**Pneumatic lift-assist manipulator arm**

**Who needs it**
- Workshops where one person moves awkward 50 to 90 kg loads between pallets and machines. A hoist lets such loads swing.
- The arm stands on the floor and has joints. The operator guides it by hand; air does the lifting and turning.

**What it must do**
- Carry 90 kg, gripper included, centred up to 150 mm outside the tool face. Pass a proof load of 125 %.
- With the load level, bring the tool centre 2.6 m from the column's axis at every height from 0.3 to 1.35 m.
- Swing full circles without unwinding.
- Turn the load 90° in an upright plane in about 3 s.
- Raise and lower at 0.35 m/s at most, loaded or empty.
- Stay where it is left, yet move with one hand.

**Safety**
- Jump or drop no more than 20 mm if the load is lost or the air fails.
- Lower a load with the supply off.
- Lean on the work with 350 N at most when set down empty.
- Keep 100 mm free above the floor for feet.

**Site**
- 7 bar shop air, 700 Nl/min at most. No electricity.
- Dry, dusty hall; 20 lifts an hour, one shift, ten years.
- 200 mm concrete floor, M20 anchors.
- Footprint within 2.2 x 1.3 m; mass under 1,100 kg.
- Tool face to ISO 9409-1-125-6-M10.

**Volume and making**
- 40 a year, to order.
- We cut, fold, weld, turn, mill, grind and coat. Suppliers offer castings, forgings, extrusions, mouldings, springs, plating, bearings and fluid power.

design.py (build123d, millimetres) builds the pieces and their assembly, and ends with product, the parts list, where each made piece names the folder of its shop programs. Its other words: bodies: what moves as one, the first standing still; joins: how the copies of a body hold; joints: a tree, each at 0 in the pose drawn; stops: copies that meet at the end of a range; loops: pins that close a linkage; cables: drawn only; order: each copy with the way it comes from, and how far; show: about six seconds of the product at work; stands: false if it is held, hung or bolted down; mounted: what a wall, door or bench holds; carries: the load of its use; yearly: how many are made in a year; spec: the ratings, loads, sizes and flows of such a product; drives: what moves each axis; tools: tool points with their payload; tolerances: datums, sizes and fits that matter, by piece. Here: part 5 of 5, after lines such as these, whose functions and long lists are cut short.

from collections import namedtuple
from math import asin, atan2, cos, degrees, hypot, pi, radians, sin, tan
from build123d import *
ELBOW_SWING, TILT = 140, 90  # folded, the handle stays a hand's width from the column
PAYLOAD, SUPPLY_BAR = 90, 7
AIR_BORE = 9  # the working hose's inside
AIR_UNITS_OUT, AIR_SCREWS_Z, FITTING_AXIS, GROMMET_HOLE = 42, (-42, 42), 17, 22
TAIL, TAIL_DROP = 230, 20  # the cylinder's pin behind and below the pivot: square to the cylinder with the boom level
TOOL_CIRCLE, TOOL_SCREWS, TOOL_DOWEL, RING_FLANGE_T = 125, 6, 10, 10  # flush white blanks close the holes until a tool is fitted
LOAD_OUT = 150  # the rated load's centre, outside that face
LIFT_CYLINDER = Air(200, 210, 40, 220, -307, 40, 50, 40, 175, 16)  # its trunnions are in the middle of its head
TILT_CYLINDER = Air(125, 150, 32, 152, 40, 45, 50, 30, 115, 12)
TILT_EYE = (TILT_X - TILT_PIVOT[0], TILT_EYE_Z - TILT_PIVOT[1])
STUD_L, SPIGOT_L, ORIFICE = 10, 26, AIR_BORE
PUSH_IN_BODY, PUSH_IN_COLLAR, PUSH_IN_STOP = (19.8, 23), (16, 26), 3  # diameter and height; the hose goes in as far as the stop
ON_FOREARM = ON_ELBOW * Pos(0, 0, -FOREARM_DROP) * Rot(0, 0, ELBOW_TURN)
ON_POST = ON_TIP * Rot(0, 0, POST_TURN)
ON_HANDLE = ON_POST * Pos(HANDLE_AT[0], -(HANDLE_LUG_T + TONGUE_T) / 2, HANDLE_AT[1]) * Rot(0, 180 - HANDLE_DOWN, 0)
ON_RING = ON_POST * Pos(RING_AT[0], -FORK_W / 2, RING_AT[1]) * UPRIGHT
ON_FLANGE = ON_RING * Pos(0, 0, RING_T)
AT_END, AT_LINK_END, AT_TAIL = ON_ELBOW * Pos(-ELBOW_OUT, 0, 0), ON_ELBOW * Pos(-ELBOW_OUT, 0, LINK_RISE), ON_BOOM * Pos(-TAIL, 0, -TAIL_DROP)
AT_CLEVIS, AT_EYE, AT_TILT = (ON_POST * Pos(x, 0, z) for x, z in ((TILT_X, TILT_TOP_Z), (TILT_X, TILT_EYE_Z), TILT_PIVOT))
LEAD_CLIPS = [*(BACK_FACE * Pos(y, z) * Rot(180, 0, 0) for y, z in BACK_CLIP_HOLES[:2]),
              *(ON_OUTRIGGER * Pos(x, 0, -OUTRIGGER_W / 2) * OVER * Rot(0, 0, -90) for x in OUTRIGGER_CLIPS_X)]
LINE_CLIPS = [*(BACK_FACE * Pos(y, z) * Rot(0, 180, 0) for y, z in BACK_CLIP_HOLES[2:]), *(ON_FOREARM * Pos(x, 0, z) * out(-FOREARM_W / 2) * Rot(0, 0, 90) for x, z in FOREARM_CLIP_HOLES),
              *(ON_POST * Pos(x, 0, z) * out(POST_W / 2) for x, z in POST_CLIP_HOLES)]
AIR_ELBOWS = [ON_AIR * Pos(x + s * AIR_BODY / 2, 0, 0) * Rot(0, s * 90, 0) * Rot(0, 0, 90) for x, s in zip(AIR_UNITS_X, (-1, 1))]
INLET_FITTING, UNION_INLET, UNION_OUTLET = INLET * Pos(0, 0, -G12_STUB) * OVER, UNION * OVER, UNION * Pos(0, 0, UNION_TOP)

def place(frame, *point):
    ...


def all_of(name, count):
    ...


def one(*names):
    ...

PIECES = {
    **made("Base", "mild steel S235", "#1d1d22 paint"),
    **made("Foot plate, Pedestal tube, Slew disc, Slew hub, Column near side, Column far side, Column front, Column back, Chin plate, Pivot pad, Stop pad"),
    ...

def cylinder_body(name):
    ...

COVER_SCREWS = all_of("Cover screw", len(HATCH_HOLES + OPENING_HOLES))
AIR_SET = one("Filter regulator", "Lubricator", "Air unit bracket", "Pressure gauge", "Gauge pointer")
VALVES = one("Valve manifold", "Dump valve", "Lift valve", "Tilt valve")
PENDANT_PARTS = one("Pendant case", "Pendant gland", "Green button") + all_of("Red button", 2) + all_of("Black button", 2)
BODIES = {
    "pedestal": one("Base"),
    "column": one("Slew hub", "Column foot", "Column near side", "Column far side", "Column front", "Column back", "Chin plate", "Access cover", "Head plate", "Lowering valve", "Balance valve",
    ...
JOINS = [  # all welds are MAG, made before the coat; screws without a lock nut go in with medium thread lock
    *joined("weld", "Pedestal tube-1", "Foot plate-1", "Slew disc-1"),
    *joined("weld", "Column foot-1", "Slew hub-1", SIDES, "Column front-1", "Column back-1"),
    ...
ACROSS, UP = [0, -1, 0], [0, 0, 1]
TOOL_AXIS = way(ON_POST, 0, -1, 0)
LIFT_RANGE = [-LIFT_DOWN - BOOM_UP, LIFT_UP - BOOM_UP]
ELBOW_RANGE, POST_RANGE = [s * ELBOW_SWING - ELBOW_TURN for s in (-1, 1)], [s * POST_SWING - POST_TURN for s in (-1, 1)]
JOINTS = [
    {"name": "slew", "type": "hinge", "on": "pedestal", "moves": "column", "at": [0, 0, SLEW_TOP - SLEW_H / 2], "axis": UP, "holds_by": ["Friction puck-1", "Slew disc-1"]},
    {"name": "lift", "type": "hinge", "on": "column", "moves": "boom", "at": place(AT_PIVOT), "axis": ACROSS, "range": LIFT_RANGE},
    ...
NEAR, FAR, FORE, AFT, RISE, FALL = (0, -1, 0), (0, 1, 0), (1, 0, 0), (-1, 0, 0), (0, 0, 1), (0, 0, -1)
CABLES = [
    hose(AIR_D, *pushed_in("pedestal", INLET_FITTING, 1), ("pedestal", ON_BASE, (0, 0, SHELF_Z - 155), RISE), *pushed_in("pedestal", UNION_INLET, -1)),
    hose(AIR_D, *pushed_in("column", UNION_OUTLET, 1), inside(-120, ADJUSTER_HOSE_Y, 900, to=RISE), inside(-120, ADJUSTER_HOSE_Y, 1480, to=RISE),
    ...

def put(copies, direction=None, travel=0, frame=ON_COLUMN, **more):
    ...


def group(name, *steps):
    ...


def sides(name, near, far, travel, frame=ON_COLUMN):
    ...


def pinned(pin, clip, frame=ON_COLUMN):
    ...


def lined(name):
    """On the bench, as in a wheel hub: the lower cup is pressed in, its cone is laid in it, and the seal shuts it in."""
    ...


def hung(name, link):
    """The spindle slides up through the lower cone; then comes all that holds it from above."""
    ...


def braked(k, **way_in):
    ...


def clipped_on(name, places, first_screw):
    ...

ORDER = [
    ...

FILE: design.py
    put("@link", RISE, 120), *pinned("Link pin-1", "Link circlip-1"), *pinned("Link pin-2", "Link circlip-2"),
    group("forearm", put("Forearm tube-1"), put("Forearm hub-1", RISE, 130), put("Stop sector-1", RISE, 50), put("Post housing-1", RISE, 240), put("Post stop-1", FORE, 40, ON_FOREARM),
          put("Forearm cap-1", AFT, 20, ON_FOREARM), put("Forearm cap-2", FORE, 20, ON_FOREARM), put("Elbow spindle-1", FALL, 680), put("Elbow spacer-1", RISE, 480), *lined("Post")),
    *hung("Elbow", "@forearm"), *braked(2),
    group("post", put("Post tube-1"), put("Post collar-1", RISE, 30), put("Handle lug-1", RISE, 60), put(one("Lug pad", "Knuckle"), AFT, 30, ON_POST), put("Cylinder lug-1", AFT, 30, ON_POST),
          put("Post spindle-1", FALL, 1160), put("Post spacer-1", RISE, 180), put("Post plug-1", FALL, 25), *sides("Bronze bush", [1, 3], [2, 4], 25, ON_POST)),
    *hung("Post", "@post"), *braked(3),
    group("handle", put("Handle tube-1"), put("Handle end-1", AFT, 20, ON_HANDLE), put("Handle tongue-1", AFT, 20, ON_HANDLE), put("Handle plug-1", FORE, 25, ON_HANDLE)),
    put("@handle", NEAR, 40, ON_POST), *sides("Handle washer", [1, 3], [2, 4], 20, ON_POST), put(all_of("Handle bolt", 2), NEAR, 70, ON_POST), put(all_of("Handle nut", 2), FAR, 35, ON_POST),
    group("ring", put("Ring rim-1"), put("Ring disc-1", FALL, 20, ON_RING), put("Ring hub-1", RISE, 130, ON_RING), put("Ring flange-1", RISE, 20, ON_RING)),
    group("far lever", put("Tilt lever-2"), put("Lever boss-2", NEAR, 20, ON_POST)),
    group("tool", put("Tilt lever-1"), put(one("Lever tie", "Lever boss"), FAR, 20, ON_POST), put("@far lever", FAR, 90, ON_POST), put(one("Top bar", "Brace bar"), NEAR, 20, ON_POST),
          put("@ring", NEAR, 80, ON_POST), put("Bar plug-1", AFT, 25, ON_POST), put(all_of("Flange blank", TOOL_SCREWS) + one("Dowel blank"), RISE, 20, ON_RING)),
    put("@tool", FALL, 200), put(all_of("Knuckle shim", 2), FALL, 60), *pinned("Lever pin-1", "Tilt circlip-1", ON_POST),
    group("rod eye", put("Rod shank-1"), put("Rod eye-1", FALL, 20), put(one("Tilt bearing ring", "Tilt bearing ball"), NEAR, 35, ON_POST)),
    group("tilt cylinder", put(cylinder_body("Tilt") + one("Tilt piston rod", "Tilt piston seal", "Tilt wear band")), put(all_of("Tilt lock valve", 2), AFT, 20, ON_POST), put("Jam nut-2", FALL, 60), put("@rod eye", FALL, 50)),
    put("@tilt cylinder", AFT, 120, ON_POST), *pinned("Clevis pin-1", "Tilt circlip-3", ON_POST), *pinned("Lever pin-2", "Tilt circlip-2", ON_POST),
    group("outrigger", put("Outrigger block-1"), put("Outrigger tube-1", FORE, 20, ON_FOREARM), put("Outrigger plug-1", FORE, 25, ON_FOREARM), put(one("Eye bolt", "Snap hook"), FALL, 45)),
    put("@outrigger", RISE, 80), put("Outrigger set screw-1", AFT, 25, ON_FOREARM),
    group("box", put("Box back-1"), put("Box shell-1", (0, -1, 1), 30), put("Box floor-1", (0, 1, -1), 30), put("Box rim-1", FORE, 20)),
    put("@box", FORE, 30), put(all_of("Box screw", 4), FORE, 270), put("Window grommet-1", path=[[30, 0, 0], [0, 0, -30], [250, 0, 0]]),
    group("valves", put("Valve manifold-1"), put(VALVES[1:], FORE, 20), put(all_of("Valve screw", 6), FORE, 60), put(all_of("Silencer", 2) + one("Balance valve"), FALL, 20)),
    put("@valves", FORE, 270), put(all_of("Manifold screw", 4), FORE, 270), put("Box lid-1", FORE, 20), put(all_of("Lid screw", 4), FORE, 20),
    put(all_of("Grommet", 2), NEAR, 30), put("Slot grommet-1", AFT, 20),
    group("air units", put(AIR_SET), put("Port elbow-1", AFT, 20), put("Port elbow-2", FORE, 20)),
    put("@air units", NEAR, 30), put(all_of("Air unit screw", 2), NEAR, 90),
    *clipped_on("Lead clip", LEAD_CLIPS, 1), *clipped_on("Line clip", LINE_CLIPS, 1 + len(LEAD_CLIPS)), put(all_of("Cable tie", 3), in_place="tied"), put(PENDANT_PARTS, FALL, 50),
    put(one("Access cover") + all_of("Service cover", 2), FAR, 20), put(COVER_SCREWS, FAR, 20),
]

BAR = SUPPLY_BAR / 10  # N/mm2
LIFT_PEAK = BAR * pi / 4 * (LIFT_CYLINDER.bore**2 - LIFT_CYLINDER.rod**2) * TAIL / 1000  # with the boom level; the load's arm shrinks as the cylinder's does
TILT_PEAK = BAR * pi / 4 * TILT_CYLINDER.bore**2 * -TILT_EYE[0] / 1000
SEAL_LOSS, DAMPER_LOSS = 0.1, 0.02

product = {
    "name": "Pneumatic articulated lift-assist manipulator arm",
    "yearly": 40,
    "pieces": PIECES,
    "bodies": BODIES,
    "joins": JOINS,
    "joints": JOINTS,
    "loops": [{"between": ["upper link", "elbow"], "at": place(AT_LINK_END), "axis": ACROSS}, {"between": ["lift rod", "boom"], "at": place(AT_TAIL), "axis": ACROSS},
              {"between": ["tilt rod", "tool"], "at": place(AT_EYE), "axis": TOOL_AXIS}],
    "stops": [{"joint": "lift", "at": LIFT_RANGE[0], "between": ["Stop bar-1", "Lift bumper-3"]}, {"joint": "lift", "at": LIFT_RANGE[1], "between": ["Stop bar-1", "Lift bumper-1"]},
              *({"joint": "elbow", "at": at, "between": ["Stop sector-1", "Stop sleeve-1"]} for at in ELBOW_RANGE),
              *({"joint": "post", "at": at, "between": ["Handle lug-1", "Post stop-1"]} for at in POST_RANGE),
              {"joint": "tilt", "at": 0, "between": ["Tilt piston rod-1", "Tilt cylinder cap-1"]}, {"joint": "tilt", "at": TILT, "between": ["Tilt piston rod-1", "Tilt cylinder head-1"]}],
    # the lift's brake is the oil check, which stops the rod both ways when its pilots are vented; the tilt's is its pair of lock valves
    "drives": [{"joint": "lift", "by": ["Lift cylinder barrel-1", "Lift piston rod-1"], "rated": round(LIFT_PEAK * (1 - SEAL_LOSS - DAMPER_LOSS), -1), "peak": round(LIFT_PEAK, -1), "speed": 12, "brake": True},
               {"joint": "tilt", "by": ["Tilt cylinder barrel-1", "Tilt piston rod-1"], "rated": round(TILT_PEAK * (1 - SEAL_LOSS), -1), "peak": round(TILT_PEAK, -1), "speed": 30, "brake": True}],
    "tools": [{"on": "Ring flange-1", "at": place(ON_FLANGE), "payload_kg": PAYLOAD}],
    "carries": [{"on": ["Ring flange-1"], "newtons": round(PAYLOAD * 9.81)}],
    "tolerances": {"together": [["Column near side", "Head cleat"], ["Column far side", "Head cleat"]]},  # the dowels' holes are reamed at assembly
    "cables": CABLES,
    "order": ORDER,
    "show": [{"move": {"lift": -26, "elbow": 15}, "seconds": 1.1},
             {"move": {"lift": 16}, "seconds": 1.3},
             {"move": {"slew": 55, "elbow": -35, "post": 60}, "seconds": 1.3},
             {"move": {"tilt": TILT, "lift": -12}, "seconds": 1.2},
             {"move": {"slew": 0, "lift": 0, "elbow": 0, "post": 0, "tilt": 0}, "seconds": 1.4}],
    "stands": False,
    "mounted": ["Base-1"],  # on four M20 floor anchors, shimmed level to 1 in 1000
    "spec": {"grams": 810000,  # an estimate: 350 kg of arm and 460 kg of base plate
             "loads": [{"on": "Ring flange-1", "newtons": round(PAYLOAD * 9.81), "way": [0, 0, -1], "at": place(ON_FLANGE, 0, 0, LOAD_OUT)}],
             "flows": [{"of": "air", "bar": SUPPLY_BAR, "bore": AIR_BORE, **{end: place(at, 0, 0, PUSH_IN_COLLAR[1] - 2) for end, at in (("in", UNION_INLET), ("out", UNION_OUTLET))}},
                       {"of": "air", "bar": SUPPLY_BAR, "bore": AIR_BORE, **{end: place(at, SPIGOT_L - 2, 0, FITTING_AXIS) for end, at in zip(("in", "out"), AIR_ELBOWS)}}]},
}
